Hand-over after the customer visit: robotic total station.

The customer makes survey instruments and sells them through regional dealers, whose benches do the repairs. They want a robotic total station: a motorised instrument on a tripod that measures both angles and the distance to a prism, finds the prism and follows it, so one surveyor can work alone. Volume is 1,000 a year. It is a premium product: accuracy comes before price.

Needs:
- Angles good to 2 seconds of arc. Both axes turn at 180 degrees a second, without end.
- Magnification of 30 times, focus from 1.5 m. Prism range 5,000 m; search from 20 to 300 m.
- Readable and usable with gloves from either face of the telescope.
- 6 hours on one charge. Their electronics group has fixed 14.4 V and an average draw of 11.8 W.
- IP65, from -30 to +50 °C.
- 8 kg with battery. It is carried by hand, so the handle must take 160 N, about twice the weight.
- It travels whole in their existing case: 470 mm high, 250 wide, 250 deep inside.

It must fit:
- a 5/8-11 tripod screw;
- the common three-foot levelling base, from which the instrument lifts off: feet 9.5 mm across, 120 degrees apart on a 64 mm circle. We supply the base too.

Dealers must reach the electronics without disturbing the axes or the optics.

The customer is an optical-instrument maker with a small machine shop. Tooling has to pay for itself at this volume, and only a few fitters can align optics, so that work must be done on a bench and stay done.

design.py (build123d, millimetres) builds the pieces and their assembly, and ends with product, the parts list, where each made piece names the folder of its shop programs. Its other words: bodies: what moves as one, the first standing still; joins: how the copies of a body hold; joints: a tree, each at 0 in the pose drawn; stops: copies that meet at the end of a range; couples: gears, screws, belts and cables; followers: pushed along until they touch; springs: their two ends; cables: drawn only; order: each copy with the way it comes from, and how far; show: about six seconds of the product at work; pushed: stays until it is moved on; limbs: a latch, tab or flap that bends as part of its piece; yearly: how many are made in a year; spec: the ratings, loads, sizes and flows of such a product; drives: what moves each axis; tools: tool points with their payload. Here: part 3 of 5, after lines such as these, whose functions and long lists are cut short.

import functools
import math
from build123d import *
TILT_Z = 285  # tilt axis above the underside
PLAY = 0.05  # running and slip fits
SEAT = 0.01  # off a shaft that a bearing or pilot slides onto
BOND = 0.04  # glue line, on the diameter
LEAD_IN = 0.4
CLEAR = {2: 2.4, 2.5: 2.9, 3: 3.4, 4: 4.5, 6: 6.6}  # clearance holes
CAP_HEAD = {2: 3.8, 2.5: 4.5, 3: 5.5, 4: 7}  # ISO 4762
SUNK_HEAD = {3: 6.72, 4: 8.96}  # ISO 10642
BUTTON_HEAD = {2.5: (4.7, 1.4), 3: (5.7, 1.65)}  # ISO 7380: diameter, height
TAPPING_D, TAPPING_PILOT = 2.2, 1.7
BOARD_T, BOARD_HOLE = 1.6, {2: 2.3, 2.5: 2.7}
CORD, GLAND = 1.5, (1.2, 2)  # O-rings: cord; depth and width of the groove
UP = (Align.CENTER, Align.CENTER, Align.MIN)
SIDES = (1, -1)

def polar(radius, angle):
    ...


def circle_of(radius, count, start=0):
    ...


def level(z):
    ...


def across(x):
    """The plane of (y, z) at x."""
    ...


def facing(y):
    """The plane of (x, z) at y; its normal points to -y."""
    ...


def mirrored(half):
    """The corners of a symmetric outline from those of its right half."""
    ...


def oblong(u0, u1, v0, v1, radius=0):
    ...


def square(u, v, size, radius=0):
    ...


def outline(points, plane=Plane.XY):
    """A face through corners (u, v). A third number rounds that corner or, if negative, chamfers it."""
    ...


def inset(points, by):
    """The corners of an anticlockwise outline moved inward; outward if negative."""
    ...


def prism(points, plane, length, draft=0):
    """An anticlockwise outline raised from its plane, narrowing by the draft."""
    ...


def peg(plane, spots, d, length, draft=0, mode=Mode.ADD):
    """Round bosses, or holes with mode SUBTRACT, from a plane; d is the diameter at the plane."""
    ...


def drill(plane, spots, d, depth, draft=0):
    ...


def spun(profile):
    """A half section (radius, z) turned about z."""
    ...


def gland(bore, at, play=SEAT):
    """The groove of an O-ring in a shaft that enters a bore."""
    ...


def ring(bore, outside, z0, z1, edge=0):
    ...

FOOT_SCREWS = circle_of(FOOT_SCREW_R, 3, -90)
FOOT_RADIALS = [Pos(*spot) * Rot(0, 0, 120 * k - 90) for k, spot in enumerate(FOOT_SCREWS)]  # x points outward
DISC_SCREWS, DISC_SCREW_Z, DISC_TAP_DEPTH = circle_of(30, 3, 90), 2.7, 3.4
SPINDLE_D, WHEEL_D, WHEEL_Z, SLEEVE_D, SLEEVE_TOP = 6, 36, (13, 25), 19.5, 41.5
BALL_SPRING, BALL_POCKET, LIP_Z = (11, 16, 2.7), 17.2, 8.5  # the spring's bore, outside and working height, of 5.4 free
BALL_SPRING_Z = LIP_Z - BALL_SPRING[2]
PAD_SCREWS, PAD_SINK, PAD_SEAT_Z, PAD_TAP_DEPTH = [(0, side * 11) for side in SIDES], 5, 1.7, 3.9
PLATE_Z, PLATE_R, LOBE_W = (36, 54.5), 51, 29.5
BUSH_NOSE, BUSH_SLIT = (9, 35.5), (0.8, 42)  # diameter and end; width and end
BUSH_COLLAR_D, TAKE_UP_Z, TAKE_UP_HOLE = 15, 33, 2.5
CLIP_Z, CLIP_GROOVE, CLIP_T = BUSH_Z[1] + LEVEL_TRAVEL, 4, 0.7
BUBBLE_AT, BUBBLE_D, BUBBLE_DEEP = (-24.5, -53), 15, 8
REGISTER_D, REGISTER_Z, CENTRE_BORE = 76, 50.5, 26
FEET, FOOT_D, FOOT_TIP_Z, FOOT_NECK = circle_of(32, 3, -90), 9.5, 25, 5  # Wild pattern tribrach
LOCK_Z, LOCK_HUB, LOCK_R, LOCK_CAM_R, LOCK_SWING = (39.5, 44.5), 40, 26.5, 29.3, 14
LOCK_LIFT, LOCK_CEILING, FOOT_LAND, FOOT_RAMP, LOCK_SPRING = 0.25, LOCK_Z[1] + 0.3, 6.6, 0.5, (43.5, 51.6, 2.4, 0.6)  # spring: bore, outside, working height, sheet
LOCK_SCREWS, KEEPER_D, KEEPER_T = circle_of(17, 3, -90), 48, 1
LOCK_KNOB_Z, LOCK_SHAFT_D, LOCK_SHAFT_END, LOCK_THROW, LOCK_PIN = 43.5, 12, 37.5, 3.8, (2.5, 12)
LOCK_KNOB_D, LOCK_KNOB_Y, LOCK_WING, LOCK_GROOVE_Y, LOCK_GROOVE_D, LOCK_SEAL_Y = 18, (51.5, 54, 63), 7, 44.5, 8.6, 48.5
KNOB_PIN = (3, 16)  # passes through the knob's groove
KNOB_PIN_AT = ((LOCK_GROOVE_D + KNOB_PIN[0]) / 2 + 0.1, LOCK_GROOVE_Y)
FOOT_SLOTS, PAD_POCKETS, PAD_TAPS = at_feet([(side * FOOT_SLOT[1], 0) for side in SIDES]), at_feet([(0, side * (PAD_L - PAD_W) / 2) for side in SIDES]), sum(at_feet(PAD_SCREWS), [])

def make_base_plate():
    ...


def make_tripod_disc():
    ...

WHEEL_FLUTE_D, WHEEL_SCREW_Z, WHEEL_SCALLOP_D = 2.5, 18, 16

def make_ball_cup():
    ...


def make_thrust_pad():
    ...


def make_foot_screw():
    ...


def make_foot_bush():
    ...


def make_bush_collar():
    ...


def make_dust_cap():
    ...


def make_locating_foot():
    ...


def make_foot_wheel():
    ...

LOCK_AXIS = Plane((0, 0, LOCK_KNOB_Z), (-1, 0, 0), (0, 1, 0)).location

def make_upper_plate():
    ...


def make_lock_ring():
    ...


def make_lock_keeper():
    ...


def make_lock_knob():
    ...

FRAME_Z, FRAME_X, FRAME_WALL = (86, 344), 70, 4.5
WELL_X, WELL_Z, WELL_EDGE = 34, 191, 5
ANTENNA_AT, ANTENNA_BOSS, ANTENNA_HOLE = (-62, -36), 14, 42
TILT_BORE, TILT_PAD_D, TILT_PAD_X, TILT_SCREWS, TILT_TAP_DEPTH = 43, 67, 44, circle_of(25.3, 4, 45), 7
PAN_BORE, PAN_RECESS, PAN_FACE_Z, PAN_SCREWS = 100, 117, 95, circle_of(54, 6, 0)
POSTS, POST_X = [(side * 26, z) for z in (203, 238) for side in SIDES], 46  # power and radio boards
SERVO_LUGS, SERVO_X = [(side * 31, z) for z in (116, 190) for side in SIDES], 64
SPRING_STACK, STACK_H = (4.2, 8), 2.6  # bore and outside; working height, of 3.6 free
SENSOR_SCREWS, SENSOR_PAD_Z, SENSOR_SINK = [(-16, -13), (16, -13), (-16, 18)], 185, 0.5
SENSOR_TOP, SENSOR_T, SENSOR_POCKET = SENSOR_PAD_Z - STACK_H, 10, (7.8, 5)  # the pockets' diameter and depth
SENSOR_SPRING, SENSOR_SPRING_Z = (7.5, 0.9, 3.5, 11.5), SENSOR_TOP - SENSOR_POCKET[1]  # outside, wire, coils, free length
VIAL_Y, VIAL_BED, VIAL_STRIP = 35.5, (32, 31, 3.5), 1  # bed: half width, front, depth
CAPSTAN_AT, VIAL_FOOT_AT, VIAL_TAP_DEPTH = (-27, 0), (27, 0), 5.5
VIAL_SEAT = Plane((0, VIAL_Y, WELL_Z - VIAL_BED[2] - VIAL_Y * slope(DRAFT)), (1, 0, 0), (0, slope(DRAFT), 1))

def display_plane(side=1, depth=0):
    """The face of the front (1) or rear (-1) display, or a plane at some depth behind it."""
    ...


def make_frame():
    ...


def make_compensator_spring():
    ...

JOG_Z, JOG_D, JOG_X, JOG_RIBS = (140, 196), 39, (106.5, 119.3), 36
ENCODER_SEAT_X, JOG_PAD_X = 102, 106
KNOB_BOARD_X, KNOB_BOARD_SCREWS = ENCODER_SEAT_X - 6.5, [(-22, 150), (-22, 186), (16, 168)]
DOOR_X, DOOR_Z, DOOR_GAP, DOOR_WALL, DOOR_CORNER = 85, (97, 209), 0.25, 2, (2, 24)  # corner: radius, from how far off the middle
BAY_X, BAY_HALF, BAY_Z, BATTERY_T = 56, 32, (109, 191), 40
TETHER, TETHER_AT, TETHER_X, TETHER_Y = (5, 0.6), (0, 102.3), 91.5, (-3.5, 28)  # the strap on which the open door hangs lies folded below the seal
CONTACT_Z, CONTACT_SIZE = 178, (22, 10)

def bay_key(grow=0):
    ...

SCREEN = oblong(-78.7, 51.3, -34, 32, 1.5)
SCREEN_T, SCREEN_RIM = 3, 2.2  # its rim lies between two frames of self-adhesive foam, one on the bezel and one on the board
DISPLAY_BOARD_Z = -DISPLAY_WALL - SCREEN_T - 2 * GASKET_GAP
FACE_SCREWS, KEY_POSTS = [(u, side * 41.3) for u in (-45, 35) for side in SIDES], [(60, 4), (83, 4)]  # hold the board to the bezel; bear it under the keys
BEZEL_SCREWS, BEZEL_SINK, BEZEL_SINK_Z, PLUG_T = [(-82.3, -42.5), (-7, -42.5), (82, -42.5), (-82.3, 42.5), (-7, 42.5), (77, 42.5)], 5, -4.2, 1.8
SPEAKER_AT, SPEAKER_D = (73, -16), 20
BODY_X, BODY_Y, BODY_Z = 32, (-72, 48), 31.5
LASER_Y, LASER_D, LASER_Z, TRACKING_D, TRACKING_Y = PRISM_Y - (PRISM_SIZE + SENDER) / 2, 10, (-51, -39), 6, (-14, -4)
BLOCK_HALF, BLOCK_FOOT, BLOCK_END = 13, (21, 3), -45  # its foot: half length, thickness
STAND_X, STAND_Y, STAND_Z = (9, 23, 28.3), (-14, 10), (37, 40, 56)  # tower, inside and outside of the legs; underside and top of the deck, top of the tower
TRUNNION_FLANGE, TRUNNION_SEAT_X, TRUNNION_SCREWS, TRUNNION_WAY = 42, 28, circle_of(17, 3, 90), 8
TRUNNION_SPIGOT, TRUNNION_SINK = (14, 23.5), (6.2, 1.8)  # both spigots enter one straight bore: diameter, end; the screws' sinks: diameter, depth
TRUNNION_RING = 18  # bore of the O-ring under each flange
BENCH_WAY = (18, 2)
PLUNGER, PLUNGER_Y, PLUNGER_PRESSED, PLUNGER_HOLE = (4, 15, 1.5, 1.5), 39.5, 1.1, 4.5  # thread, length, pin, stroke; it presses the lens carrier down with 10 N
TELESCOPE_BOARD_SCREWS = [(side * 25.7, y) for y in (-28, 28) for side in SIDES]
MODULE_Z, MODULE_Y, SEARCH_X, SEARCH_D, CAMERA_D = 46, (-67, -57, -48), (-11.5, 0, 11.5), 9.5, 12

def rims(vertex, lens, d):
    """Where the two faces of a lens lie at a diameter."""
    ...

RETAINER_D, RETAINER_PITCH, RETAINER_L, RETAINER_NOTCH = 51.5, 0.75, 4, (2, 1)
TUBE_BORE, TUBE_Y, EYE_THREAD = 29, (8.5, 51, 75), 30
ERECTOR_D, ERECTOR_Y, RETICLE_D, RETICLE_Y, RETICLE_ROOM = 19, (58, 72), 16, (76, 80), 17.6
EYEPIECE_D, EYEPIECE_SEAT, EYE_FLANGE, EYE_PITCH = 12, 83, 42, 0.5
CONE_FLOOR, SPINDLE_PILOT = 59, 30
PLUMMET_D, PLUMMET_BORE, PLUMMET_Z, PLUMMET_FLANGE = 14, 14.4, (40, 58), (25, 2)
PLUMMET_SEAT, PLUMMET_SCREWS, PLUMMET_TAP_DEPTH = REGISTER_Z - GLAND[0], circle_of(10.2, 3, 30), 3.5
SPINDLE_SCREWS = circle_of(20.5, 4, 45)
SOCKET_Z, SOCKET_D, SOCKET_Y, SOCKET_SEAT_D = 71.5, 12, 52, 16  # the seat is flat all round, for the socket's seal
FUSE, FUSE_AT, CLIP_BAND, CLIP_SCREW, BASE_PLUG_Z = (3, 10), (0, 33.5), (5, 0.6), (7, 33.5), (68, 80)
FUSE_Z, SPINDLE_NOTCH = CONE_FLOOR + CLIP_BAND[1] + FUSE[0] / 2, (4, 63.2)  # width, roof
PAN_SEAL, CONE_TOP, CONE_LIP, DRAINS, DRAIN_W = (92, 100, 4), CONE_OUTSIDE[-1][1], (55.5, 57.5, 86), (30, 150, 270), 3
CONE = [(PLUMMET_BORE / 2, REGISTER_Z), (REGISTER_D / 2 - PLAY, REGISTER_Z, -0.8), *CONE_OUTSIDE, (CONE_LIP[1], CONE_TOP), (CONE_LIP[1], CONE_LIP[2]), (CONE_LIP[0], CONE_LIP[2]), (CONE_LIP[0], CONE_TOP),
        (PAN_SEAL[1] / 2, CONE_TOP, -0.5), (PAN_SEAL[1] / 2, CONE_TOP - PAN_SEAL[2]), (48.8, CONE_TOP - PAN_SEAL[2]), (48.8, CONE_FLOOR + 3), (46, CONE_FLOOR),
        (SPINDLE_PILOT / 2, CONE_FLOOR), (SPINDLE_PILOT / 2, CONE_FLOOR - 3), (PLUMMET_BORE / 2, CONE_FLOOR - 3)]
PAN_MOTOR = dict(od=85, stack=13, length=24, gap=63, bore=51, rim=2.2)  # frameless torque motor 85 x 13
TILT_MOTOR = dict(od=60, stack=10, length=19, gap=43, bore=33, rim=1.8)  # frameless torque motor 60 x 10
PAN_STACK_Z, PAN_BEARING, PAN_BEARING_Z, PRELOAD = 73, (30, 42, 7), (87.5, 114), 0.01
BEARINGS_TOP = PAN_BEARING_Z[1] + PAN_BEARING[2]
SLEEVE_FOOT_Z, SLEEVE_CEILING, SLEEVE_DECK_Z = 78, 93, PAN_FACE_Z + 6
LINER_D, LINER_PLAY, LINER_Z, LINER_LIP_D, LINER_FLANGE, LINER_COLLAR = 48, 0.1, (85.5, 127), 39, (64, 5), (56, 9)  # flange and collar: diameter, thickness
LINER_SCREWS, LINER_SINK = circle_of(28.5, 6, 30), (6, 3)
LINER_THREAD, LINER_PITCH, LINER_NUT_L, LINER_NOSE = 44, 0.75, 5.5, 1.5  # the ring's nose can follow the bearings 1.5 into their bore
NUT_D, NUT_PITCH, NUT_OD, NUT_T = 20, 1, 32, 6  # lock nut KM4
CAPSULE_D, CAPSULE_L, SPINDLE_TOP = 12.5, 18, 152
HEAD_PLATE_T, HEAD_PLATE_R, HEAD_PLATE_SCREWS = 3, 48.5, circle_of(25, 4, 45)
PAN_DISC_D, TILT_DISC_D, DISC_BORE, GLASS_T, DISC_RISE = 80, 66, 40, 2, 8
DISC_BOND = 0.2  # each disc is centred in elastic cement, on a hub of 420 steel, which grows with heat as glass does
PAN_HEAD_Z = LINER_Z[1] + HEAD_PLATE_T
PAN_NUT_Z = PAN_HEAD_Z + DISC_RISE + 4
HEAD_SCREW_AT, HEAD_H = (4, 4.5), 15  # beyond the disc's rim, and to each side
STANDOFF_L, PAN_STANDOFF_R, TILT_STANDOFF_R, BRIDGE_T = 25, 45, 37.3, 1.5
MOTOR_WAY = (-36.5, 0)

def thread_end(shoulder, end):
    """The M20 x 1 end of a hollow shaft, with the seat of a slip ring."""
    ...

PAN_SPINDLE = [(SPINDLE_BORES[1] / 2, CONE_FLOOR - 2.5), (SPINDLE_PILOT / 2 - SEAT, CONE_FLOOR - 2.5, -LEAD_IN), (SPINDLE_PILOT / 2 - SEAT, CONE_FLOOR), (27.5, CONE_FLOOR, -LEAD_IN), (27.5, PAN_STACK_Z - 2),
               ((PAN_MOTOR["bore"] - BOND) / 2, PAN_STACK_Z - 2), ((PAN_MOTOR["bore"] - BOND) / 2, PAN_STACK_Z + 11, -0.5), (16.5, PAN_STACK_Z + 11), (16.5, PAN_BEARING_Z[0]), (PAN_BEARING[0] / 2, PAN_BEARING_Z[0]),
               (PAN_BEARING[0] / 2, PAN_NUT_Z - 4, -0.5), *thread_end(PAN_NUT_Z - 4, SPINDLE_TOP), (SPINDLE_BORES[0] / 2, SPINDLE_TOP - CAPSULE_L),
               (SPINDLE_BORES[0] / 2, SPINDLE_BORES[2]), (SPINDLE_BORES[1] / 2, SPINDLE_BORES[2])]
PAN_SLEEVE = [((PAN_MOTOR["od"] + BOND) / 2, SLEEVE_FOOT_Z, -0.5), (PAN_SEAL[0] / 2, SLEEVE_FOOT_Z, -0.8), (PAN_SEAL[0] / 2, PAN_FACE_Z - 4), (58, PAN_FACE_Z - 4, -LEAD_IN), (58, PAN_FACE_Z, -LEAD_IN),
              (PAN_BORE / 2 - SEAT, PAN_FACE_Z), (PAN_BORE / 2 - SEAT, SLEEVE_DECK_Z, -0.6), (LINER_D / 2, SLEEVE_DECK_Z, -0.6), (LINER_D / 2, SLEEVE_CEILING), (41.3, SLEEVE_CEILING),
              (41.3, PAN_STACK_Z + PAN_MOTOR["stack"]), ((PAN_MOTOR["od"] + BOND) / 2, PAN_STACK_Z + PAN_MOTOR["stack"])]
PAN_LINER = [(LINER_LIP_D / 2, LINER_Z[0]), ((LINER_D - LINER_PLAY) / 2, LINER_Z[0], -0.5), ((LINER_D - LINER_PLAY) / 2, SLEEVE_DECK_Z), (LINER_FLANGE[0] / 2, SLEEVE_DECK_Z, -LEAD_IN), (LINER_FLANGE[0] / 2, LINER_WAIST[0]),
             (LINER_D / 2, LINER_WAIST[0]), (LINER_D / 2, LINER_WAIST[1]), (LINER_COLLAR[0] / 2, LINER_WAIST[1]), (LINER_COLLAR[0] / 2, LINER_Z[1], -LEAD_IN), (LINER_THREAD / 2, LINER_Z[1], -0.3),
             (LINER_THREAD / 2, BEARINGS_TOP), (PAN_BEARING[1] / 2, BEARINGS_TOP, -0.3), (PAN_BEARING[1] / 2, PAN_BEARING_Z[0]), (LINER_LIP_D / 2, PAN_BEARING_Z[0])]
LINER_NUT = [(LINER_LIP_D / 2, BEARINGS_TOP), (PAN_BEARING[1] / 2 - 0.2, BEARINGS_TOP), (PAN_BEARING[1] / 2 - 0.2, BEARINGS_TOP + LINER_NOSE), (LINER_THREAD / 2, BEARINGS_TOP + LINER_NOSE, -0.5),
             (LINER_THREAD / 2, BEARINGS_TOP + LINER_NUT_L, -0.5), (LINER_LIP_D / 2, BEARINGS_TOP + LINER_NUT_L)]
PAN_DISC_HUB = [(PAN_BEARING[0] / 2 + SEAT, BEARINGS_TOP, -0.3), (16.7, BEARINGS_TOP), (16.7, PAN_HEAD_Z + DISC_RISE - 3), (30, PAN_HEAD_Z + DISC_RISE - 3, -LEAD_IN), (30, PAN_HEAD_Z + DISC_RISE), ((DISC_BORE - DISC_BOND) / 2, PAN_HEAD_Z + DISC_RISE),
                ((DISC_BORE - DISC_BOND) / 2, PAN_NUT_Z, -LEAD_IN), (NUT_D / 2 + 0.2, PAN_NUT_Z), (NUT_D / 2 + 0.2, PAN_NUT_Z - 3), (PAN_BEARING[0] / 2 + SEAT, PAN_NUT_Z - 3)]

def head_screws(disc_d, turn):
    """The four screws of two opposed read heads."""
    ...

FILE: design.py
def make_cone():
    with BuildPart() as cone:
        add(spun(CONE))
        drill(level(REGISTER_Z), FEET, 6, CONE_FLOOR - REGISTER_Z)
        drill(level(REGISTER_Z), SPINDLE_SCREWS, CLEAR[4], CONE_FLOOR - REGISTER_Z)
        drill(level(REGISTER_Z), SPINDLE_SCREWS, 8, 4.5)
        drill(level(REGISTER_Z), PLUMMET_SCREWS, 2, PLUMMET_TAP_DEPTH)
        drill(level(CONE_FLOOR), [CLIP_SCREW], 3, -5.5)
        add([prism(oblong(CONE_LIP[0] - 1, CONE_LIP[1] + 1, -DRAIN_W / 2, DRAIN_W / 2), level(CONE_TOP), 4).rotate(Axis.Z, turn) for turn in DRAINS], mode=Mode.SUBTRACT)
        drill(facing(40), [(0, SOCKET_Z)], SOCKET_D, -25)
        drill(facing(SOCKET_Y), [(0, SOCKET_Z)], SOCKET_SEAT_D, -12)
    return cone.part


def make_pan_spindle():
    with BuildPart() as spindle:
        add(spun(PAN_SPINDLE))
        drill(level(CONE_FLOOR), SPINDLE_SCREWS, 4, 8)
        add(prism(oblong(-SPINDLE_NOTCH[0] / 2, SPINDLE_NOTCH[0] / 2, 0, 30), level(SPINDLE_NOTCH[1]), -10), mode=Mode.SUBTRACT)
    return spindle.part


def make_pan_sleeve():
    with BuildPart() as sleeve:
        add(spun(PAN_SLEEVE))
        drill(level(PAN_FACE_Z), PAN_SCREWS, CLEAR[4], -4)
        drill(level(SLEEVE_CEILING), [MOTOR_WAY], 6, SLEEVE_DECK_Z - SLEEVE_CEILING)
        drill(level(SLEEVE_CEILING), LINER_SCREWS, CLEAR[3], SLEEVE_DECK_Z - SLEEVE_CEILING)
        drill(level(SLEEVE_CEILING), LINER_SCREWS, *LINER_SINK)
    return sleeve.part


def make_pan_liner():
    with BuildPart() as liner:
        add(spun(PAN_LINER))
        drill(level(SLEEVE_DECK_Z), LINER_SCREWS, 3, LINER_FLANGE[1])
        drill(level(LINER_Z[1]), HEAD_PLATE_SCREWS, 3, -6)
    return liner.part


def make_liner_nut():
    width, depth = RETAINER_NOTCH
    with BuildPart() as nut:
        add(spun(LINER_NUT))
        add(prism(oblong(-width / 2, width / 2, -LINER_THREAD, LINER_THREAD), level(BEARINGS_TOP + LINER_NUT_L), -depth), mode=Mode.SUBTRACT)
    return nut.part


SPACER_Z = (PAN_BEARING_Z[0] + PAN_BEARING[2], PAN_BEARING_Z[1])
PAN_SPACER = ring(PAN_BEARING[0] + 2 * PLAY, 33, SPACER_Z[0], SPACER_Z[1] - PRELOAD, 0.2)
OUTER_SPACER = ring(LINER_LIP_D - 1, PAN_BEARING[1] - 2 * PLAY, *SPACER_Z, 0.2)


def make_pan_spacer():
    return spun(PAN_SPACER)


def make_outer_spacer():
    return spun(OUTER_SPACER)


def make_pan_disc_hub():
    return spun(PAN_DISC_HUB)


HEAD_PLATE_TAPS = [(spot, 2) for spot in head_screws(PAN_DISC_D, 90)] + [((side * PAN_STANDOFF_R, 0), 3) for side in SIDES]
HEAD_PLATE = [(HEAD_PLATE_R, -9, 3), (HEAD_PLATE_R, 9, 3), (23, 23, 10)]  # one of its four arms


def head_plate_outline():
    with BuildSketch() as plan:
        add(outline([(*tuple(Vector(u, v).rotate(Axis.Z, turn))[:2], r) for turn in (0, 90, 180, 270) for u, v, r in HEAD_PLATE]))
        Circle(LINER_LIP_D / 2, mode=Mode.SUBTRACT)
        with Locations(*HEAD_PLATE_SCREWS):
            Circle(CLEAR[3] / 2, mode=Mode.SUBTRACT)
    return plan.sketch.face()


def make_head_plate():
    with BuildPart() as plate:
        extrude(head_plate_outline(), HEAD_PLATE_T, dir=(0, 0, 1))
        for spot, d in HEAD_PLATE_TAPS:
            drill(level(0), [spot], d, HEAD_PLATE_T)
    return plate.part


def make_bridge():
    """Keeps the hub of a slip ring from turning with its shaft; one piece serves both axes"""
    with BuildPart() as bridge:
        with BuildSketch():
            SlotOverall(2 * PAN_STANDOFF_R + 8, 10)
            with Locations(*[(side * r, 0) for side in SIDES for r in (PAN_STANDOFF_R, TILT_STANDOFF_R)]):
                Circle(CLEAR[3] / 2, mode=Mode.SUBTRACT)
            RectangleRounded(5.5, 5.5, 0.3, mode=Mode.SUBTRACT)
        extrude(amount=BRIDGE_T)
    return bridge.part


# ---------------------------------------------------------------- tilt axis, built along z, which becomes +x and -x
TILT_BEARING, TILT_BEARING_X, SEAL, SEAL_X = (20, 32, 7), 40, (25, 32, 4), 35.5
BEARING_END, HOUSING_FACE, HOUSING_D, WAVE_H = TILT_BEARING_X + TILT_BEARING[2], TILT_PAD_X + 6, 66, 1.2
# The motor side's wave washer presses the axis against the encoder side's shoulder, so that the code disc keeps its place. A jolt the other way is stopped by the disc's hub, with 0.45 still between glass and read heads
WAVE_D, END_STOP = (28.6, 31.7), (32, 0.25)
HOUSING_SEAL_X = 38.5
TILT_STACK_X, TILT_HEAD_X, TILT_NUT_X, TRUNNION_END = 59, 57, 71.5, 79
# The telescope's lead is laid out through the flank on the bench, and the trunnion goes over it. Its plug is joined to the slip ring's outside the trunnion and pushed back in; the slack lies under the upper cap, which goes on last
TRUNNION_PLUG = (6.5, 34, 54)  # diameter, from, to
KEY, KEY_X = (3, 10), 53.5  # parallel key 3 x 3 x 10
# A ring clamps the stator with 1.6 kN, from four screws at 0.2 N m. The stack stands 0.5 proud of its seat, more than the one lamination by which it may be short
MOTOR_HOUSING_D, STATOR_END, STATOR_PROUD, STATOR_RING, STATOR_SCREWS = 72, TILT_STACK_X + TILT_MOTOR["stack"], 0.5, (57, 75, 3), circle_of(33, 4)
TRUNNION = [(TRUNNION_WAY / 2, TRUNNION_SPIGOT[1], -0.5), (TRUNNION_SPIGOT[0] / 2 - SEAT / 2, TRUNNION_SPIGOT[1], -0.5), (TRUNNION_SPIGOT[0] / 2 - SEAT / 2, TRUNNION_SEAT_X),
            (TRUNNION_FLANGE / 2 - 0.1, TRUNNION_SEAT_X, -0.5), (TRUNNION_FLANGE / 2 - 0.1, BODY_X), (SEAL[0] / 2, BODY_X), (SEAL[0] / 2, TILT_BEARING_X, -0.7),
            (TILT_BEARING[0] / 2, TILT_BEARING_X), (TILT_BEARING[0] / 2, TILT_NUT_X - 2.5), *thread_end(TILT_NUT_X - 2.5, TRUNNION_END), (TRUNNION_WAY / 2, TRUNNION_END - CAPSULE_L)]


def housing_foot(shoulder):
    return [(28.5, HOUSING_FACE), (14.7, HOUSING_FACE), (14.7, shoulder), (TILT_BEARING[1] / 2, shoulder), (TILT_BEARING[1] / 2, WELL_X + 0.6, -0.5), (TILT_BORE / 2 - SEAT, WELL_X + 0.6, -0.5),
            *gland(TILT_BORE, HOUSING_SEAL_X), (TILT_BORE / 2 - SEAT, TILT_PAD_X), (HOUSING_D / 2, TILT_PAD_X, -0.5)]


MOTOR_HOUSING = [*housing_foot(BEARING_END + WAVE_H), (HOUSING_D / 2, TILT_STACK_X + 1), (MOTOR_HOUSING_D / 2, TILT_STACK_X + 1, -LEAD_IN), (MOTOR_HOUSING_D / 2, STATOR_END - STATOR_PROUD, -LEAD_IN),
                 ((TILT_MOTOR["od"] + BOND) / 2, STATOR_END - STATOR_PROUD, -0.5), ((TILT_MOTOR["od"] + BOND) / 2, TILT_STACK_X), (28.5, TILT_STACK_X)]
ENCODER_HOUSING = [*housing_foot(BEARING_END), (HOUSING_D / 2, TILT_HEAD_X - 4), (40.5, TILT_HEAD_X - 4, -LEAD_IN), (40.5, TILT_HEAD_X, -LEAD_IN), (28.5, TILT_HEAD_X, -LEAD_IN)]
ENCODER_TAPS = [(spot, 2) for spot in head_screws(TILT_DISC_D, 0)] + [((0, side * TILT_STANDOFF_R), 3) for side in SIDES]


def keyed_hub(flange_d, flange_x, seat_d, stop=False):
    bore, (stop_d, gap) = TILT_BEARING[0] / 2 + SEAT, END_STOP
    neck = [(14, HOUSING_FACE + gap), (stop_d / 2, HOUSING_FACE + gap), (stop_d / 2, flange_x - 3)] if stop else [(14, flange_x - 3)]
    return [(bore, BEARING_END, -0.2), (11.9, BEARING_END), (11.9, BEARING_END + 0.8), (14, BEARING_END + 0.8), *neck, (flange_d / 2, flange_x - 3, -LEAD_IN), (flange_d / 2, flange_x),
            (seat_d / 2, flange_x), (seat_d / 2, TILT_NUT_X, -LEAD_IN), (bore, TILT_NUT_X, -0.3)]


ROTOR_HUB = keyed_hub(38, TILT_STACK_X - 2, TILT_MOTOR["bore"] - BOND)
TILT_DISC_HUB = keyed_hub(50, TILT_HEAD_X + DISC_RISE, DISC_BORE - DISC_BOND, stop=True)
KEYWAY_TOP, KEYSEAT_FLOOR = 11.3, 8.1


def make_trunnion():
    with BuildPart() as trunnion:
        add(spun(TRUNNION))
        drill(level(BODY_X), TRUNNION_SCREWS, CLEAR[3], -4)
        drill(level(BODY_X), TRUNNION_SCREWS, TRUNNION_SINK[0], -TRUNNION_SINK[1])
        with BuildSketch(across(KEYSEAT_FLOOR)):
            with Locations((0, KEY_X)):
                SlotOverall(KEY[1], KEY[0], rotation=90)
        extrude(amount=3, mode=Mode.SUBTRACT)
    return trunnion.part


def make_motor_housing():
    with BuildPart() as housing:
        add(spun(MOTOR_HOUSING))
        drill(level(TILT_PAD_X), TILT_SCREWS, CLEAR[3], HOUSING_FACE - TILT_PAD_X)
        drill(level(STATOR_END - STATOR_PROUD), STATOR_SCREWS, 2.5, -6)
    return housing.part


def make_stator_ring():
    bore, outside, sheet = STATOR_RING
    with BuildPart() as clamp:
        add(spun(ring(bore, outside, 0, sheet)))
        drill(level(0), STATOR_SCREWS, CLEAR[2.5], sheet)
    return clamp.part


def make_encoder_housing():
    with BuildPart() as housing:
        add(spun(ENCODER_HOUSING))
        drill(level(TILT_PAD_X), TILT_SCREWS, CLEAR[3], HOUSING_FACE - TILT_PAD_X)
        for spot, d in ENCODER_TAPS:
            drill(level(TILT_HEAD_X), [spot], d, -4)
    return housing.part


def with_keyway(profile):
    with BuildPart() as hub:
        add(spun(profile))
        add(prism(oblong(0, KEYWAY_TOP, -KEY[0] / 2, KEY[0] / 2), level(BEARING_END), TILT_NUT_X - BEARING_END), mode=Mode.SUBTRACT)
    return hub.part


def make_rotor_hub():
    return with_keyway(ROTOR_HUB)


def make_tilt_disc_hub():
    return with_keyway(TILT_DISC_HUB)


# ---------------------------------------------------------------- circuit boards, bare
SERVO_WINDOW_Z = 158
SERVO_PLUGS = {"link": (19, 175), "compensator": (0, 175), "base": (-12, 175), "rear display": (-26, 175), "front display": (24, 141), "front head": (8, 141), "rear head": (-8, 141),
               "pan motor": (-24, 141), "tilt motor": (17, 200), "radio": (0, 200), "knobs": (-16, 200)}
POWER_PLUGS = {"battery": (13, 203), "link": (-8, 203), "telescope": (0, 238), "outside": (14, 238), "video": (-14, 238), "front head": (-23, 228), "rear head": (23, 228)}
RADIO_PLUGS = {"servo": (0, 203), "antenna": (24, 226)}
KNOB_PLUG, DISPLAY_PLUG, VIDEO_PLUG, SPEAKER_PLUG, SCREEN_PLUG, FACE_PLUG = (18, 186), (2, 5), (20, 23), (-52, -16), (20, -38), (20, -15)  # all lie on their sides
COMPUTER, COMPUTER_T, COMPUTER_AT = oblong(-20, 20, -20, 20, 0.5), 3, (56, 2)  # one computer, on the rear board, drives both screens
SCREEN_LEAD = [(SCREEN_PLUG[1], 2.4), (-44.3, 2.5), (-45.9, 1.7), (-45.9, -0.2), (-44.3, -1.4), (SCREEN[0][1] - SCREEN_RIM, -2)]  # the screen's flat cable, round the board's edge
DISTANCE_PLUGS = {"slip ring": (13, -30), "camera": (0, -38.5), "laser board": (-4, -29), "shutter": (15.5, -38.5), "laser": (7.5, -19), "tracker": (-12, -19.5), "receiver": (0, 34.5), "echo": (9, 34)}  # the last two are on the receiver board
LASER_PLUGS = {"distance board": (-15, 16), "laser": (8, 2), "tracking": (-6, 3), **{f"search {k}": (x * 1.1, -38.5) for k, x in enumerate(SEARCH_X)}}
SERVO_BOARD, SIDE_BOARD, KNOB_BOARD = oblong(-35.5, 35.5, 111, 205, 3), oblong(-31, 31, 197.5, 243, 3), oblong(-26, 26, 129, 207, 3)
DISPLAY_BOARD, TELESCOPE_BOARD = oblong(-86.6, 86.6, -45.6, 45.6, 6), oblong(-28.3, 28.3, -43, 39, 2)
SERVO_WINDOW = oblong(-19, 19, SERVO_WINDOW_Z - 4, SERVO_WINDOW_Z + 4, 3)
DISPLAY_BOARD_SCREWS = [(-u, v) for u, v in BEZEL_SCREWS + FACE_SCREWS]
# The distance circuits lie on two boards, ahead of the receiver's stand and behind it, so that both come out while it stays. Their slots are open toward it, and a lead under its deck joins them
DISTANCE_BOARD, RECEIVER_BOARD = oblong(-28.3, 28.3, -43, STAND_Y[0] - 0.8, 2), oblong(-28.3, 28.3, STAND_Y[1] + 0.8, 39, 2)
FIBRE_WAY, LOOM_SLOT, FIBRE_SLOT = (-18, 14), oblong(13.5, 22.5, -24.5, STAND_Y[0] + 3, 3), oblong(-20, -16, STAND_Y[1] - 3, 16, 1.5)
BOARD_LINK = [(-19, -19), (-20.5, -3), (-11, 16)]


def cable_window(u, v):
    return oblong(u - 4.5, u + 4.5, v - 4, v + 4, 3)


KNOB_WINDOW = cable_window(KNOB_PLUG[0], KNOB_PLUG[1] + 13)
LASER_WINDOWS = [cable_window(-BENCH_WAY[0], BENCH_WAY[1]), square(0, LASER_Y, 2 * BLOCK_HALF + 1.2, 1)]


def bare_board(corners, screws, d, windows=()):
    with BuildPart() as board:
        add(prism(corners, level(0), BOARD_T))
        drill(level(0), screws, d, BOARD_T)
        for window in windows:
            add(prism(window, level(0), BOARD_T), mode=Mode.SUBTRACT)
    return board.part


def make_servo_board():
    return bare_board(SERVO_BOARD, SERVO_LUGS, BOARD_HOLE[2.5], [SERVO_WINDOW])


def make_power_board():
    return bare_board(SIDE_BOARD, POSTS, BOARD_HOLE[2.5])


def make_radio_board():
    return bare_board(SIDE_BOARD, POSTS, BOARD_HOLE[2.5])


def make_knob_board():
    with BuildPart() as board:
        add(bare_board(KNOB_BOARD, KNOB_BOARD_SCREWS, BOARD_HOLE[2], [KNOB_WINDOW]))
        with BuildSketch():
            with Locations([(0, z + side * 5.6) for z in JOG_Z for side in SIDES]):  # lugs of the Alps EC11 encoders
                SlotOverall(2.8, 1.5)
        extrude(amount=BOARD_T, mode=Mode.SUBTRACT)
    return board.part


def make_display_board():
    return bare_board(DISPLAY_BOARD, DISPLAY_BOARD_SCREWS, BOARD_HOLE[2])


def make_port_board():
    """The rear display's board, which has the computer and the USB socket too."""
    return make_display_board()


def make_distance_board():
    return bare_board(DISTANCE_BOARD, TELESCOPE_BOARD_SCREWS[:2], BOARD_HOLE[2], [LOOM_SLOT])


def make_receiver_board():
    return bare_board(RECEIVER_BOARD, TELESCOPE_BOARD_SCREWS[2:], BOARD_HOLE[2], [FIBRE_SLOT])


def make_laser_board():
    return bare_board(TELESCOPE_BOARD, TELESCOPE_BOARD_SCREWS, BOARD_HOLE[2], LASER_WINDOWS)


# ---------------------------------------------------------------- bought parts
def headed(d, length, head, key, top):
    with BuildPart() as screw:
        add(spun([(0, -length), (d / 2, -length, -0.12 * d), *head, (0, top)]))
        with BuildSketch(level(top)):
            RegularPolygon(key / 2, 6, major_radius=False)
        extrude(amount=-0.45 * d, mode=Mode.SUBTRACT)
    return screw.part


def make_cap_screw(d, length):
    return headed(d, length, [(d / 2, 0), (CAP_HEAD[d] / 2, 0), (CAP_HEAD[d] / 2, d, -0.1 * d)], {2: 1.5, 2.5: 2, 3: 2.5, 4: 3}[d], d)


def make_sunk_screw(d, length):
    return headed(d, length, [(d / 2, (d - SUNK_HEAD[d]) / 2), (SUNK_HEAD[d] / 2, 0)], d / 2 + 0.5, 0)


def make_button_screw(length, d=3):
    head, top = BUTTON_HEAD[d]
    return headed(d, length, [(d / 2, 0), (head / 2, 0), (head / 2, top / 4), (d / 2, top)], d - 1, top)


def make_capstan_screw():
    with BuildPart() as screw:
        add(spun([(0, -8), (2, -8, -0.5), (2, 0), (3.5, 0), (3.5, 5, 0.8), (0, 5)]))
        for plane in (across(-4), facing(4)):
            drill(plane, [(0, 2)], 2, 8)
        add(prism(oblong(-4, 4, -0.5, 0.5), level(5), -1.2), mode=Mode.SUBTRACT)
    return screw.part


def make_set_screw(length):
    return headed(3, length, [(1.5, 0)], 1.5, 0)


def make_tapping_screw(length, d=TAPPING_D):
    with BuildPart() as screw:
        add(spun([(0, -length), (d / 10, -length), (d / 2, 0.8 * d - length), (d / 2, 0), (0.95 * d, 0), (0.95 * d, 0.83 * d, 0.4 * d), (0, 0.83 * d)]))
        add([prism(oblong(-u, u, -v, v), level(0.83 * d), -0.9) for u, v in ((1.1, 0.25), (0.25, 1.1))], mode=Mode.SUBTRACT)
    return screw.part


def make_round(d, z0, z1, bore=0, edge=0.2):
    """Dowels, plain lenses, discs and cans."""
    return spun(ring(bore, d, z0, z1, edge))


def make_lock_spring():
    bore, outside, height, sheet = LOCK_SPRING
    wave = (height - sheet) / 2
    rims = [Edge.make_spline([(*polar(d / 2, a), wave + wave * math.cos(math.radians(3 * a))) for a in range(0, 360, 10)], periodic=True) for d in (bore, outside)]
    with BuildPart() as washer:
        extrude(Face.make_surface_from_curves(*rims), amount=sheet, dir=(0, 0, 1))
    return washer.part


def make_ball_spring():
    bore, outside, height = BALL_SPRING
    return make_round(outside, 0, height, bore, 0)


def make_spring_stack():
    return make_round(SPRING_STACK[1], 0, STACK_H, SPRING_STACK[0], 0)


def make_plunger():
    d, length, pin, stroke = PLUNGER
    with BuildPart() as body:
        add(spun([(pin / 2 + PLAY, 0), (d / 2, 0, -0.4), (d / 2, length, -0.4), (0, length), (0, 11), (1.07, 11), (1.07, 0.6), (pin / 2 + PLAY, 0.6)]))
        add(prism(oblong(-d, d, -0.3, 0.3), level(length), -0.7), mode=Mode.SUBTRACT)
    return body.part


def make_plunger_pin():
    _, _, pin, stroke = PLUNGER
    return spun([(0, 0), (pin / 2, 0, 0.6), (pin / 2, stroke + 0.6), (1.03, stroke + 0.6), (1.03, stroke + 1.4), (0, stroke + 1.4)])


def make_tether():
    (width, thick), (start, end), bend = TETHER, TETHER_Y, (TETHER_X - DOOR_X) / 2 - 0.1
    fold = [(DOOR_X, start), (TETHER_X, start), (TETHER_X, end, bend), (DOOR_X, end, bend)]
    with BuildPart() as strap:
        add(prism(fold, level(TETHER_AT[1] - width / 2), width))
        add(prism([(x, y - 2 * thick * (y < 0), r) for x, y, r in inset(fold, thick)], level(TETHER_AT[1] - width / 2), width), mode=Mode.SUBTRACT)
        drill(across(DOOR_X), [TETHER_AT], TAPPING_D, TETHER_X - DOOR_X)
    return strap.part


def make_e_clip():
    with BuildPart() as clip:
        add(make_round(9, 0, CLIP_T, CLIP_GROOVE, 0))
        add(prism(oblong(0, 5, -1.7, 1.7), level(0), CLIP_T), mode=Mode.SUBTRACT)
    return clip.part


def make_o_ring(bore, cord):
    with BuildPart() as seal:
        Torus((bore + cord) / 2, cord / 2)
    return seal.part


def make_gland_ring(bore):
    """The O-ring for a groove in a shaft that enters this bore."""
    return make_o_ring(bore - 2 * GLAND[0] - 0.1, CORD)


def make_bearing_ring(size, outer, angular=False):
    bore, od, width = size
    pitch, ball = (bore + od) / 2, (od - bore) / 4
    with BuildPart() as race:
        with BuildSketch(Plane.XZ):
            add(outline(ring(pitch + 0.6 * ball, od, 0, width, 0.28) if outer else ring(bore, pitch - 0.6 * ball, 0, width, 0.28)))
            with Locations((pitch / 2, width / 2)):
                Circle(ball * 0.52, mode=Mode.SUBTRACT)
            if angular:
                add(outline(ring(bore, pitch + 0.9 * ball, 0, width / 2)), mode=Mode.SUBTRACT)
        revolve(axis=Axis.Z)
    return race.part


def make_bearing_balls(size):
    bore, od, width = size
    pitch, ball = (bore + od) / 2, (od - bore) / 4
    with BuildPart() as balls:
        add(make_round(pitch + ball * 0.35, width / 2 - ball * 0.2, width / 2 + ball * 0.6, pitch - ball * 0.35, 0))
        with Locations((0, 0, width / 2)):
            with PolarLocations(pitch / 2, round(pitch * 0.6)):
                Sphere(ball / 2)
    return balls.part


def make_motor_stack(motor):
    with BuildPart() as stack:
        add(make_round(motor["od"], 0, motor["stack"], motor["gap"], 0.3))
        with PolarLocations(motor["gap"] / 2, 18):
            Box(2.4, 1.2, motor["stack"], align=UP, mode=Mode.SUBTRACT)
    return stack.part


def make_motor_windings(motor):
    tall, outer, inner = (motor["length"] - motor["stack"]) / 2, motor["od"] / 2 - motor["rim"], motor["gap"] / 2 + 1.3
    with BuildPart() as windings:
        add(spun([(inner, -tall, -1.4), (outer, -tall, -1.4), (outer, 0), (inner, 0)]))
        with Locations((0, 0, -tall)):
            with PolarLocations((outer + inner) / 2, 18):
                Box(outer - inner + 2, 1, tall * 1.5, mode=Mode.SUBTRACT)
        mirror(about=level(motor["stack"] / 2))
    return windings.part

def make_motor_rotor(motor):
    outer = motor["gap"] / 2 - 0.6
    with BuildPart() as rotor:
        add(make_round(2 * outer, -2, motor["stack"] + 2, motor["bore"], 0.3))
        with Locations((0, 0, -2)):
            with PolarLocations(outer, 20):
                Box(outer - motor["bore"] / 2, 0.5, motor["stack"] + 4, align=UP, mode=Mode.SUBTRACT)
    return rotor.part


def make_cable_bush():
    end = SLEEVE_CEILING - SLEEVE_DECK_Z
    return spun([(1.5, end), (3.05, end, -0.5), (3.05, 0), (4, 0), (4, 1.2, 0.5), (1.5, 1.2)])


def make_shaft_nut():
    with BuildPart() as nut:
        add(make_round(NUT_OD, 0, NUT_T, NUT_D, 0.8))
        with PolarLocations(NUT_OD / 2, 4):
            Box(4, 4, NUT_T, align=UP, mode=Mode.SUBTRACT)
    return nut.part


def make_lip_seal(size, squeeze=0.1):
    """Its open side looks to +z, and its lip is drawn into the shaft."""
    bore, od, width = size
    section = [(0.15, 0), (1, 0), (1, 1), (0.75, 1), (0.75, 0.25), (0.3, 0.25), (0.1, 0.85)]  # shares of its depth and width
    return spun([*((bore / 2 + u * (od - bore) / 2, v * width) for u, v in section), (bore / 2 - squeeze, 0.8 * width)])


def make_key():
    with BuildPart() as key:
        with BuildSketch(across(KEYSEAT_FLOOR)):
            SlotOverall(KEY[1], KEY[0], rotation=90)
        extrude(amount=KEY[0])
    return key.part


def make_read_head():
    """LED and line sensor on either side of the disc, whose rim lies on x = 0."""
    with BuildPart() as head:
        add(prism(oblong(-6, 7, -7, 7, 1), level(0), HEAD_H))
        add(prism(oblong(-7, 1, -8, 8), level(DISC_RISE - 0.7), GLASS_T + 1.4), mode=Mode.SUBTRACT)
        drill(level(0), [(HEAD_SCREW_AT[0], side * HEAD_SCREW_AT[1]) for side in SIDES], CLEAR[2], HEAD_H)
    return head.part


def make_slip_ring_hub():
    with BuildPart() as hub:
        peg(level(0), [(0, 0)], 5, 2)
        add(prism(oblong(-2.5, 2.5, -2.5, 2.5, 0.6), level(2), 5))
    return hub.part


def make_standoff():
    with BuildPart() as post:
        with BuildSketch():
            RegularPolygon(2.75, 6, major_radius=False, rotation=30)
        extrude(amount=STANDOFF_L)
        peg(level(0), [(0, 0)], 3, -3)
        drill(level(STANDOFF_L), [(0, 0)], 3, -8)
    return post.part


def make_lens(vertex, lens, d):
    (front, rear), back = rims(vertex, lens, d), vertex + lens[1]
    with BuildPart() as glass:
        with BuildSketch(Plane.XZ):
            with BuildLine():
                TangentArc((0, vertex), (d / 2, front), tangent=(1, 0))
                Line((d / 2, front), (d / 2, rear))
                TangentArc((0, back), (d / 2, rear), tangent=(1, 0))
                Line((0, back), (0, vertex))
            make_face()
        revolve(axis=Axis.Z)
    return glass.part


def make_eyepiece():
    seat = EYEPIECE_SEAT
    return spun([(0, RETICLE_Y[1] + 0.5), (EYEPIECE_D / 2, RETICLE_Y[1] + 0.5, -0.3), (EYEPIECE_D / 2, seat), (12, seat), (12, seat + 6.5, 1.5), (6, seat + 6.5), (4, seat + 4), (0, seat + 4)])


def make_plummet():
    d, thick = PLUMMET_FLANGE
    with BuildPart() as plummet:
        add([make_round(PLUMMET_D, *PLUMMET_Z, edge=0.5), make_round(d, PLUMMET_SEAT - thick, PLUMMET_SEAT)])
        drill(level(PLUMMET_SEAT), PLUMMET_SCREWS, CLEAR[2], -thick)
    return plummet.part


def make_fuse_clip():
    (width, thick), (x, y), plane = CLIP_BAND, CLIP_SCREW, facing(FUSE_AT[1] + CLIP_BAND[0] / 2)
    with BuildPart() as clip:
        add(prism(oblong(FUSE_AT[0], x + 3, CONE_FLOOR, CONE_FLOOR + 2 * thick), plane, width))
        peg(plane, [(FUSE_AT[0], FUSE_Z)], FUSE[0] + 2 * thick, width)
        drill(plane, [(FUSE_AT[0], FUSE_Z)], FUSE[0], width)
        drill(level(CONE_FLOOR), [CLIP_SCREW], 3.2, 2 * thick)
    return clip.part


def make_lens_module(d):
    """A camera, emitter or receiver in a can, with its lens at z = 0."""
    return spun([(0, -0.9), (d / 4, -0.7), (d / 2 - 0.6, 0), ((d - BOND) / 2, 0), ((d - BOND) / 2, 13, -0.4), (0, 13)])


def make_block(corners, z0, z1):
    return prism(corners, level(z0), z1 - z0)


def make_cube(size):
    """Two prisms cemented on their slopes."""
    return make_block(oblong(-size / 2, size / 2, -size / 2, size / 2, -0.3), -size / 2, size / 2)


def make_bubble_level():
    return spun([(0, 0), ((BUBBLE_D - BOND) / 2, 0, -0.4), ((BUBBLE_D - BOND) / 2, BUBBLE_DEEP + 1, -0.5), (5.8, BUBBLE_DEEP + 1), (5.8, BUBBLE_DEEP + 0.2), (0, BUBBLE_DEEP + 0.6)])


def make_vial():
    """Its holder is a strip that bends beside the foot, as the capstan screw draws the other end down on its springs."""
    half, top = VIAL_FOOT_AT[0] + 4, STACK_H + VIAL_STRIP
    with BuildPart() as vial:
        add(prism(oblong(-half, half, -4, 4, 3.5), level(STACK_H), VIAL_STRIP))
        add(prism(mirrored([(19.5, top - 0.5), (19.5, top + 1.2), (14, top + 3.2, 6)]), facing(3), 6))
        peg(level(0), [VIAL_FOOT_AT], 7, STACK_H)
        drill(level(0), [CAPSTAN_AT], CLEAR[4], top)
        drill(level(0), [VIAL_FOOT_AT], CLEAR[2.5], top)
    return vial.part


def make_compensator():
    with BuildPart() as sensor:
        add(prism(oblong(-22, 22, -19, 24, 5), level(SENSOR_TOP), -SENSOR_T))
        peg(level(SENSOR_TOP), [(0, 2)], 34, -16)
        drill(level(SENSOR_TOP), SENSOR_SCREWS, 4, -SENSOR_T)
        drill(level(SENSOR_SPRING_Z), SENSOR_SCREWS, *SENSOR_POCKET)
    return sensor.part


def make_antenna():
    ribs = [(r, z + dz) for z in (8.5, 11.5, 14.5) for r, dz in ((4.7 - z / 40, -0.5), (4.2 - z / 40, 0), (4.7 - z / 40, 0.5))]
    return spun([(0, -6), (3, -6, -0.5), (3, 0), (4.8, 0), *ribs, (2.6, 50, 2.5), (0, 50)])


def make_socket():
    return spun([(0, -4.5), (SOCKET_D / 2, -4.5, -0.5), (SOCKET_D / 2, 0), (7.5, 0), (7.5, 13.5, 1.5), (0, 13.5)])


def make_jog_encoder():
    with BuildPart() as body:
        add(prism(oblong(-6, 6, -6.6, 6.6, -0.8), level(0), KNOB_BOARD_X - ENCODER_SEAT_X))
        peg(level(0), [(0, 0)], 7, 7)
        drill(level(-3), [(0, 0)], 5.1, 10)
    return body.part


def make_jog_shaft():
    with BuildPart() as shaft:
        add(spun([(0, -2.4), (2.5, -2.4), (2.5, 7.5), (3, 7.5), (3, 15, -0.5), (0, 15)]))
        add(prism(oblong(-3, 3, 1.5, 4), level(7.5), 8), mode=Mode.SUBTRACT)
    return shaft.part


def make_panel_nut():
    with BuildPart() as nut:
        with BuildSketch():
            RegularPolygon(5, 6, major_radius=False)
            Circle(3.5, mode=Mode.SUBTRACT)
        extrude(amount=2)
    return nut.part


def make_tact_switch():
    with BuildPart() as switch:
        Box(6, 6, 3.5, align=UP)
        peg(level(3.5), [(0, 0)], 3.5, 1.5)
    return switch.part


def make_battery():
    with BuildPart() as pack:
        add(prism(inset(oblong(-BAY_HALF, BAY_HALF, *BAY_Z, 5), 0.8), across(BAY_X), BATTERY_T))
        chamfer(pack.edges().group_by(Axis.X)[0] + pack.edges().group_by(Axis.X)[-1], 1.5)
        add(bay_key(0.5), mode=Mode.SUBTRACT)
    return pack.part


def make_battery_contacts():
    (w, h), z = CONTACT_SIZE, CONTACT_Z
    with BuildPart() as block:
        add(prism(inset(oblong(-w / 2, w / 2, z - h / 2, z + h / 2), 0.05), across(BAY_X), -DOOR_WALL))
        add(prism(inset(oblong(-w / 2, w / 2, z - h / 2, z + h / 2), -2), across(BAY_X - DOOR_WALL), -3))
    return block.part


def make_speaker():
    return spun([(0, 0.8), (9, 0.8), (9, 0), (SPEAKER_D / 2, 0), (SPEAKER_D / 2, 2), (6, 2.8), (6, 4), (0, 4)])


# ---------------------------------------------------------------- places
def on(plane, spots, flip=False):
    """Places on a plane; a screw there has its head on the side of the plane's normal, or on the other side if flipped."""
    return [plane.location * Pos(*spot) * Rot(180 * flip, 0, 0) for spot in spots]


HERE, HALF_TURN = Location(), Rot(0, 0, 180)
RIGHT, LEFT = HERE, HALF_TURN  # the battery side and the knob side
TILT_AXIS = Pos(0, 0, TILT_Z)
AXLES = [side * Plane((0, 0, TILT_Z), (0, 1, 0), (1, 0, 0)).location for side in (LEFT, RIGHT)]
MOTOR_SIDE, DISC_SIDE = AXLES
SIGHT_LINE = Plane((0, 0, TILT_Z), (0, 0, 1), (0, 1, 0)).location
CAPS = [TILT_AXIS, TILT_AXIS * Rot(0, 180, 0)]
DISPLAYS = [display_plane(side).location for side in SIDES]
FOOT_PLACES = [Pos(*spot) * Rot(0, 0, 120 + 120 * k) for k, spot in enumerate(FOOT_SCREWS)]
PAN_HEADS = [Rot(0, 0, turn) * Pos(PAN_DISC_D / 2, 0, PAN_HEAD_Z) for turn in (-90, 90)]
TILT_HEADS = [DISC_SIDE * Rot(0, 0, turn) * Pos(TILT_DISC_D / 2, 0, TILT_HEAD_X) for turn in (180, 0)]
SHAFT_ENDS = [Pos(0, 0, SPINDLE_TOP), DISC_SIDE * Pos(0, 0, TRUNNION_END) * Rot(0, 0, 90)]
STANDOFFS = [end * Pos(side * r, 0, 3 - STANDOFF_L) for end, r in zip(SHAFT_ENDS, (PAN_STANDOFF_R, TILT_STANDOFF_R)) for side in SIDES]
JOGS = [LEFT * place for place in on(across(ENCODER_SEAT_X), [(0, z) for z in JOG_Z])]
SERVO_PLACE, POWER_PLACE, RADIO_PLACE = LEFT * across(SERVO_X).location, across(POST_X).location, LEFT * across(POST_X).location
KNOB_BOARD_PLACE = LEFT * across(KNOB_BOARD_X - BOARD_T).location
DISPLAY_BOARDS = [face * Pos(0, 0, DISPLAY_BOARD_Z) * Rot(0, 180, 0) for face in DISPLAYS]
TETHER_ENDS = on(across(DOOR_X + TETHER[1]), [TETHER_AT]) + on(across(TETHER_X - TETHER[1]), [TETHER_AT], True)
PLUNGER_TIP = TILT_AXIS * Pos(0, PLUNGER_Y, (TUBE_BORE - PLAY) / 2)
TELESCOPE_BOARDS = [cap * Pos(0, 0, BODY_Z) for cap in CAPS]

if __name__ == "__main__":
    def each(places, part):
        return [place * part for place in places]

    def within(frames, places):
        return [frame * place for frame in frames for place in places]

    tapping, m2x5, m25x6, m3x6 = make_tapping_screw(6.5), make_cap_screw(2, 5), make_cap_screw(2.5, 6), make_button_screw(6)
    pan_bearings, tilt_bearings = [Pos(0, 0, PAN_BEARING_Z[0]), Pos(0, 0, BEARINGS_TOP) * Rot(180, 0, 0)], within(AXLES, [Pos(0, 0, TILT_BEARING_X)])
    pan_motor, tilt_motor = Pos(0, 0, PAN_STACK_Z), MOTOR_SIDE * Pos(0, 0, TILT_STACK_X)
    assembly = Compound(children=[
        HERE * make_base_plate(),  # Base plate-1
        HERE * make_tripod_disc(),  # Tripod disc-1
        *each(on(level(DISC_SCREW_Z), DISC_SCREWS, True), make_cap_screw(2.5, 5)),  # Tripod disc screw
        *each(FOOT_RADIALS, make_thrust_pad()),  # Thrust pad
        *each(on(level(PAD_SEAT_Z), PAD_TAPS, True), make_button_screw(6, 2.5)),  # Pad screw
        *each(on(level(BALL_SPRING_Z), FOOT_SCREWS), make_ball_spring()),  # Ball spring
        *each(FOOT_PLACES, make_ball_cup()),  # Ball cup
        *each(FOOT_PLACES, make_foot_screw()),  # Foot screw
        *each(FOOT_PLACES, make_foot_wheel()),  # Foot wheel
        *each(within(FOOT_PLACES, on(across(SPINDLE_D / 2 + 6), [(0, WHEEL_SCREW_Z)])), make_set_screw(6)),  # Wheel set screw
        *each(within(FOOT_PLACES, [Pos(0, 0, CLIP_Z) * Rot(0, 0, -30)]), make_e_clip()),  # Stop clip
        *each(FOOT_RADIALS, make_foot_bush()),  # Foot bush
        *each(FOOT_RADIALS, make_bush_collar()),  # Bush collar
        *each(within(FOOT_RADIALS, on(facing(-BUSH_NOSE[0] / 2 - 3), [(0, TAKE_UP_Z)])), make_set_screw(3)),  # Take-up screw
        *each(FOOT_PLACES, make_dust_cap()),  # Dust cap
        HERE * make_upper_plate(),  # Upper plate-1
        Pos(*BUBBLE_AT, PLATE_Z[1] - BUBBLE_DEEP) * make_bubble_level(),  # Circular level-1
        Pos(0, 0, LOCK_Z[1]) * make_lock_spring(),  # Lock spring-1
        Pos(0, 0, LOCK_Z[0]) * make_lock_ring(),  # Lock ring-1
        Pos(0, 0, LOCK_Z[0] - LOCK_LIFT - KEEPER_T) * make_lock_keeper(),  # Lock keeper-1
        *each(on(level(LOCK_Z[0] - LOCK_LIFT - KEEPER_T), LOCK_SCREWS, True), make_button_screw(8)),  # Keeper screw
        LOCK_AXIS * make_lock_knob(),  # Lock knob-1
        LOCK_AXIS * Pos(LOCK_THROW, 0, LOCK_SHAFT_END + 4.5 - LOCK_PIN[1]) * make_round(LOCK_PIN[0], 0, LOCK_PIN[1]),  # Lock pin-1
        LOCK_AXIS * Pos(0, 0, LOCK_SEAL_Y) * make_gland_ring(LOCK_SHAFT_D),  # Lock knob ring-1
        Pos(*KNOB_PIN_AT, PLATE_Z[0] + 0.5) * make_round(KNOB_PIN[0], 0, KNOB_PIN[1], 1.8),  # Knob pin-1
        *each(on(level(0), FEET), make_locating_foot()),  # Locating foot
        HERE * make_cone(),  # Cone-1
        Pos(0, 0, CONE_TOP - PAN_SEAL[2]) * make_lip_seal(PAN_SEAL),  # Pan seal-1
        HERE * make_plummet(),  # Plummet-1
        Pos(0, 0, (PLUMMET_SEAT + REGISTER_Z) / 2) * make_o_ring(PLUMMET_D, CORD),  # Plummet ring-1
        *each(on(level(PLUMMET_SEAT - PLUMMET_FLANGE[1]), PLUMMET_SCREWS, True), make_cap_screw(2, 6)),  # Plummet screw
        on(facing(SOCKET_Y), [(0, SOCKET_Z)], True)[0] * make_socket(),  # Base socket-1
        on(facing(FUSE_AT[1]), [(FUSE_AT[0], FUSE_Z)])[0] * make_round(FUSE[0], -FUSE[1] / 2, FUSE[1] / 2, edge=0.4),  # Base fuse-1
        HERE * make_fuse_clip(),  # Fuse clip-1
        Pos(*CLIP_SCREW, CONE_FLOOR + 2 * CLIP_BAND[1]) * m3x6,  # Clip screw-1
        HERE * make_block(oblong(-7, 7, -4, 4, 1), *BASE_PLUG_Z),  # Base plug-1
        HERE * make_pan_spindle(),  # Pan spindle-1
        *each(on(level(REGISTER_Z + 4.5), SPINDLE_SCREWS, True), make_cap_screw(4, 10)),  # Spindle screw
        pan_motor * make_motor_rotor(PAN_MOTOR),  # Pan rotor-1
        pan_motor * make_motor_stack(PAN_MOTOR),  # Pan stator-1
        pan_motor * make_motor_windings(PAN_MOTOR),  # Pan windings-1
        *each(pan_bearings, make_bearing_ring(PAN_BEARING, False)),  # Pan inner ring
        *each(pan_bearings, make_bearing_ring(PAN_BEARING, True, angular=True)),  # Pan outer ring
        *each(pan_bearings, make_bearing_balls(PAN_BEARING)),  # Pan balls
        HERE * make_pan_spacer(),  # Pan spacer-1
        HERE * make_outer_spacer(),  # Outer spacer-1
        HERE * make_pan_sleeve(),  # Pan sleeve-1
        HERE * make_pan_liner(),  # Pan liner-1
        *each(on(level(SLEEVE_CEILING + LINER_SINK[1]), LINER_SCREWS, True), make_cap_screw(3, 10)),  # Liner screw
        HERE * make_liner_nut(),  # Liner nut-1
        Pos(*MOTOR_WAY, SLEEVE_DECK_Z) * make_cable_bush(),  # Cable bush-1
        *each(on(level(PAN_FACE_Z - 4), PAN_SCREWS, True), make_cap_screw(4, 12)),  # Sleeve screw
        Pos(0, 0, LINER_Z[1]) * make_head_plate(),  # Head plate-1
        *each(on(level(PAN_HEAD_Z), HEAD_PLATE_SCREWS), make_button_screw(8)),  # Head plate screw
        HERE * make_pan_disc_hub(),  # Pan disc hub-1
        Pos(0, 0, PAN_HEAD_Z + DISC_RISE) * make_round(PAN_DISC_D, 0, GLASS_T, DISC_BORE, 0.3),  # Pan code disc-1
        *each([Pos(0, 0, PAN_NUT_Z), *within(AXLES, [Pos(0, 0, TILT_NUT_X)])], make_shaft_nut()),  # Shaft nut
        *each(PAN_HEADS + TILT_HEADS, make_read_head()),  # Read head
        *each(within(PAN_HEADS + TILT_HEADS, [Pos(HEAD_SCREW_AT[0], side * HEAD_SCREW_AT[1], HEAD_H) for side in SIDES]), make_cap_screw(2, 18)),  # Read head screw
        *each(SHAFT_ENDS, make_round(CAPSULE_D, -CAPSULE_L, 0, edge=0.4)),  # Slip ring case
        *each(SHAFT_ENDS, make_slip_ring_hub()),  # Slip ring hub
        *each(STANDOFFS, make_standoff()),  # Standoff
        *each(within(SHAFT_ENDS, [Pos(0, 0, 3)]), make_bridge()),  # Bridge
        *each(within(STANDOFFS, [Pos(0, 0, STANDOFF_L + BRIDGE_T)]), m3x6),  # Bridge screw
        HERE * make_frame(),  # Frame-1
        HERE * make_compensator(),  # Compensator-1
        *each(on(level(WELL_Z - SENSOR_SINK), SENSOR_SCREWS), make_sunk_screw(4, 20)),  # Compensator screw
        *each(on(level(SENSOR_SPRING_Z), SENSOR_SCREWS), make_compensator_spring()),  # Compensator spring
        VIAL_SEAT.location * Pos(*CAPSTAN_AT) * make_spring_stack(),  # Spring stack-1
        VIAL_SEAT.location * make_vial(),  # Plate vial-1
        VIAL_SEAT.location * Pos(*VIAL_FOOT_AT, STACK_H + VIAL_STRIP) * make_button_screw(8, 2.5),  # Vial screw-1
        VIAL_SEAT.location * Pos(*CAPSTAN_AT, STACK_H + VIAL_STRIP) * make_capstan_screw(),  # Capstan screw-1
        Pos(*ANTENNA_AT, FRAME_Z[1]) * make_antenna(),  # Antenna-1
        *each(AXLES, make_trunnion()),  # Trunnion
        *each(within(AXLES, [Pos(0, 0, TRUNNION_SEAT_X - GLAND[0] / 2)]), make_o_ring(TRUNNION_RING, CORD)),  # Trunnion seal
        DISC_SIDE * make_round(*TRUNNION_PLUG, edge=0.5),  # Trunnion plug-1
        *each(within(AXLES, on(level(BODY_X - TRUNNION_SINK[1]), TRUNNION_SCREWS)), m3x6),  # Trunnion screw
        MOTOR_SIDE * make_motor_housing(),  # Motor housing-1
        DISC_SIDE * make_encoder_housing(),  # Encoder housing-1
        *each(within(AXLES, [Pos(0, 0, HOUSING_SEAL_X)]), make_gland_ring(TILT_BORE)),  # Housing seal
        *each(within(AXLES, on(level(HOUSING_FACE), TILT_SCREWS)), make_cap_screw(3, 12)),  # Housing screw
        *each(tilt_bearings, make_bearing_ring(TILT_BEARING, False)),  # Tilt inner ring
        *each(tilt_bearings, make_bearing_ring(TILT_BEARING, True)),  # Tilt outer ring
        *each(tilt_bearings, make_bearing_balls(TILT_BEARING)),  # Tilt balls
        MOTOR_SIDE * Pos(0, 0, BEARING_END) * make_round(WAVE_D[1], 0, WAVE_H, WAVE_D[0], 0),  # Wave washer-1
        *each(within(AXLES, [Pos(0, 0, SEAL_X + SEAL[2]) * Rot(180, 0, 0)]), make_lip_seal(SEAL)),  # Shaft seal
        *each(within(AXLES, [Pos(0, 0, KEY_X)]), make_key()),  # Key
        MOTOR_SIDE * make_rotor_hub(),  # Rotor hub-1
        tilt_motor * make_motor_rotor(TILT_MOTOR),  # Tilt rotor-1
        tilt_motor * make_motor_stack(TILT_MOTOR),  # Tilt stator-1
        tilt_motor * make_motor_windings(TILT_MOTOR),  # Tilt windings-1
        MOTOR_SIDE * Pos(0, 0, STATOR_END) * make_stator_ring(),  # Stator ring-1
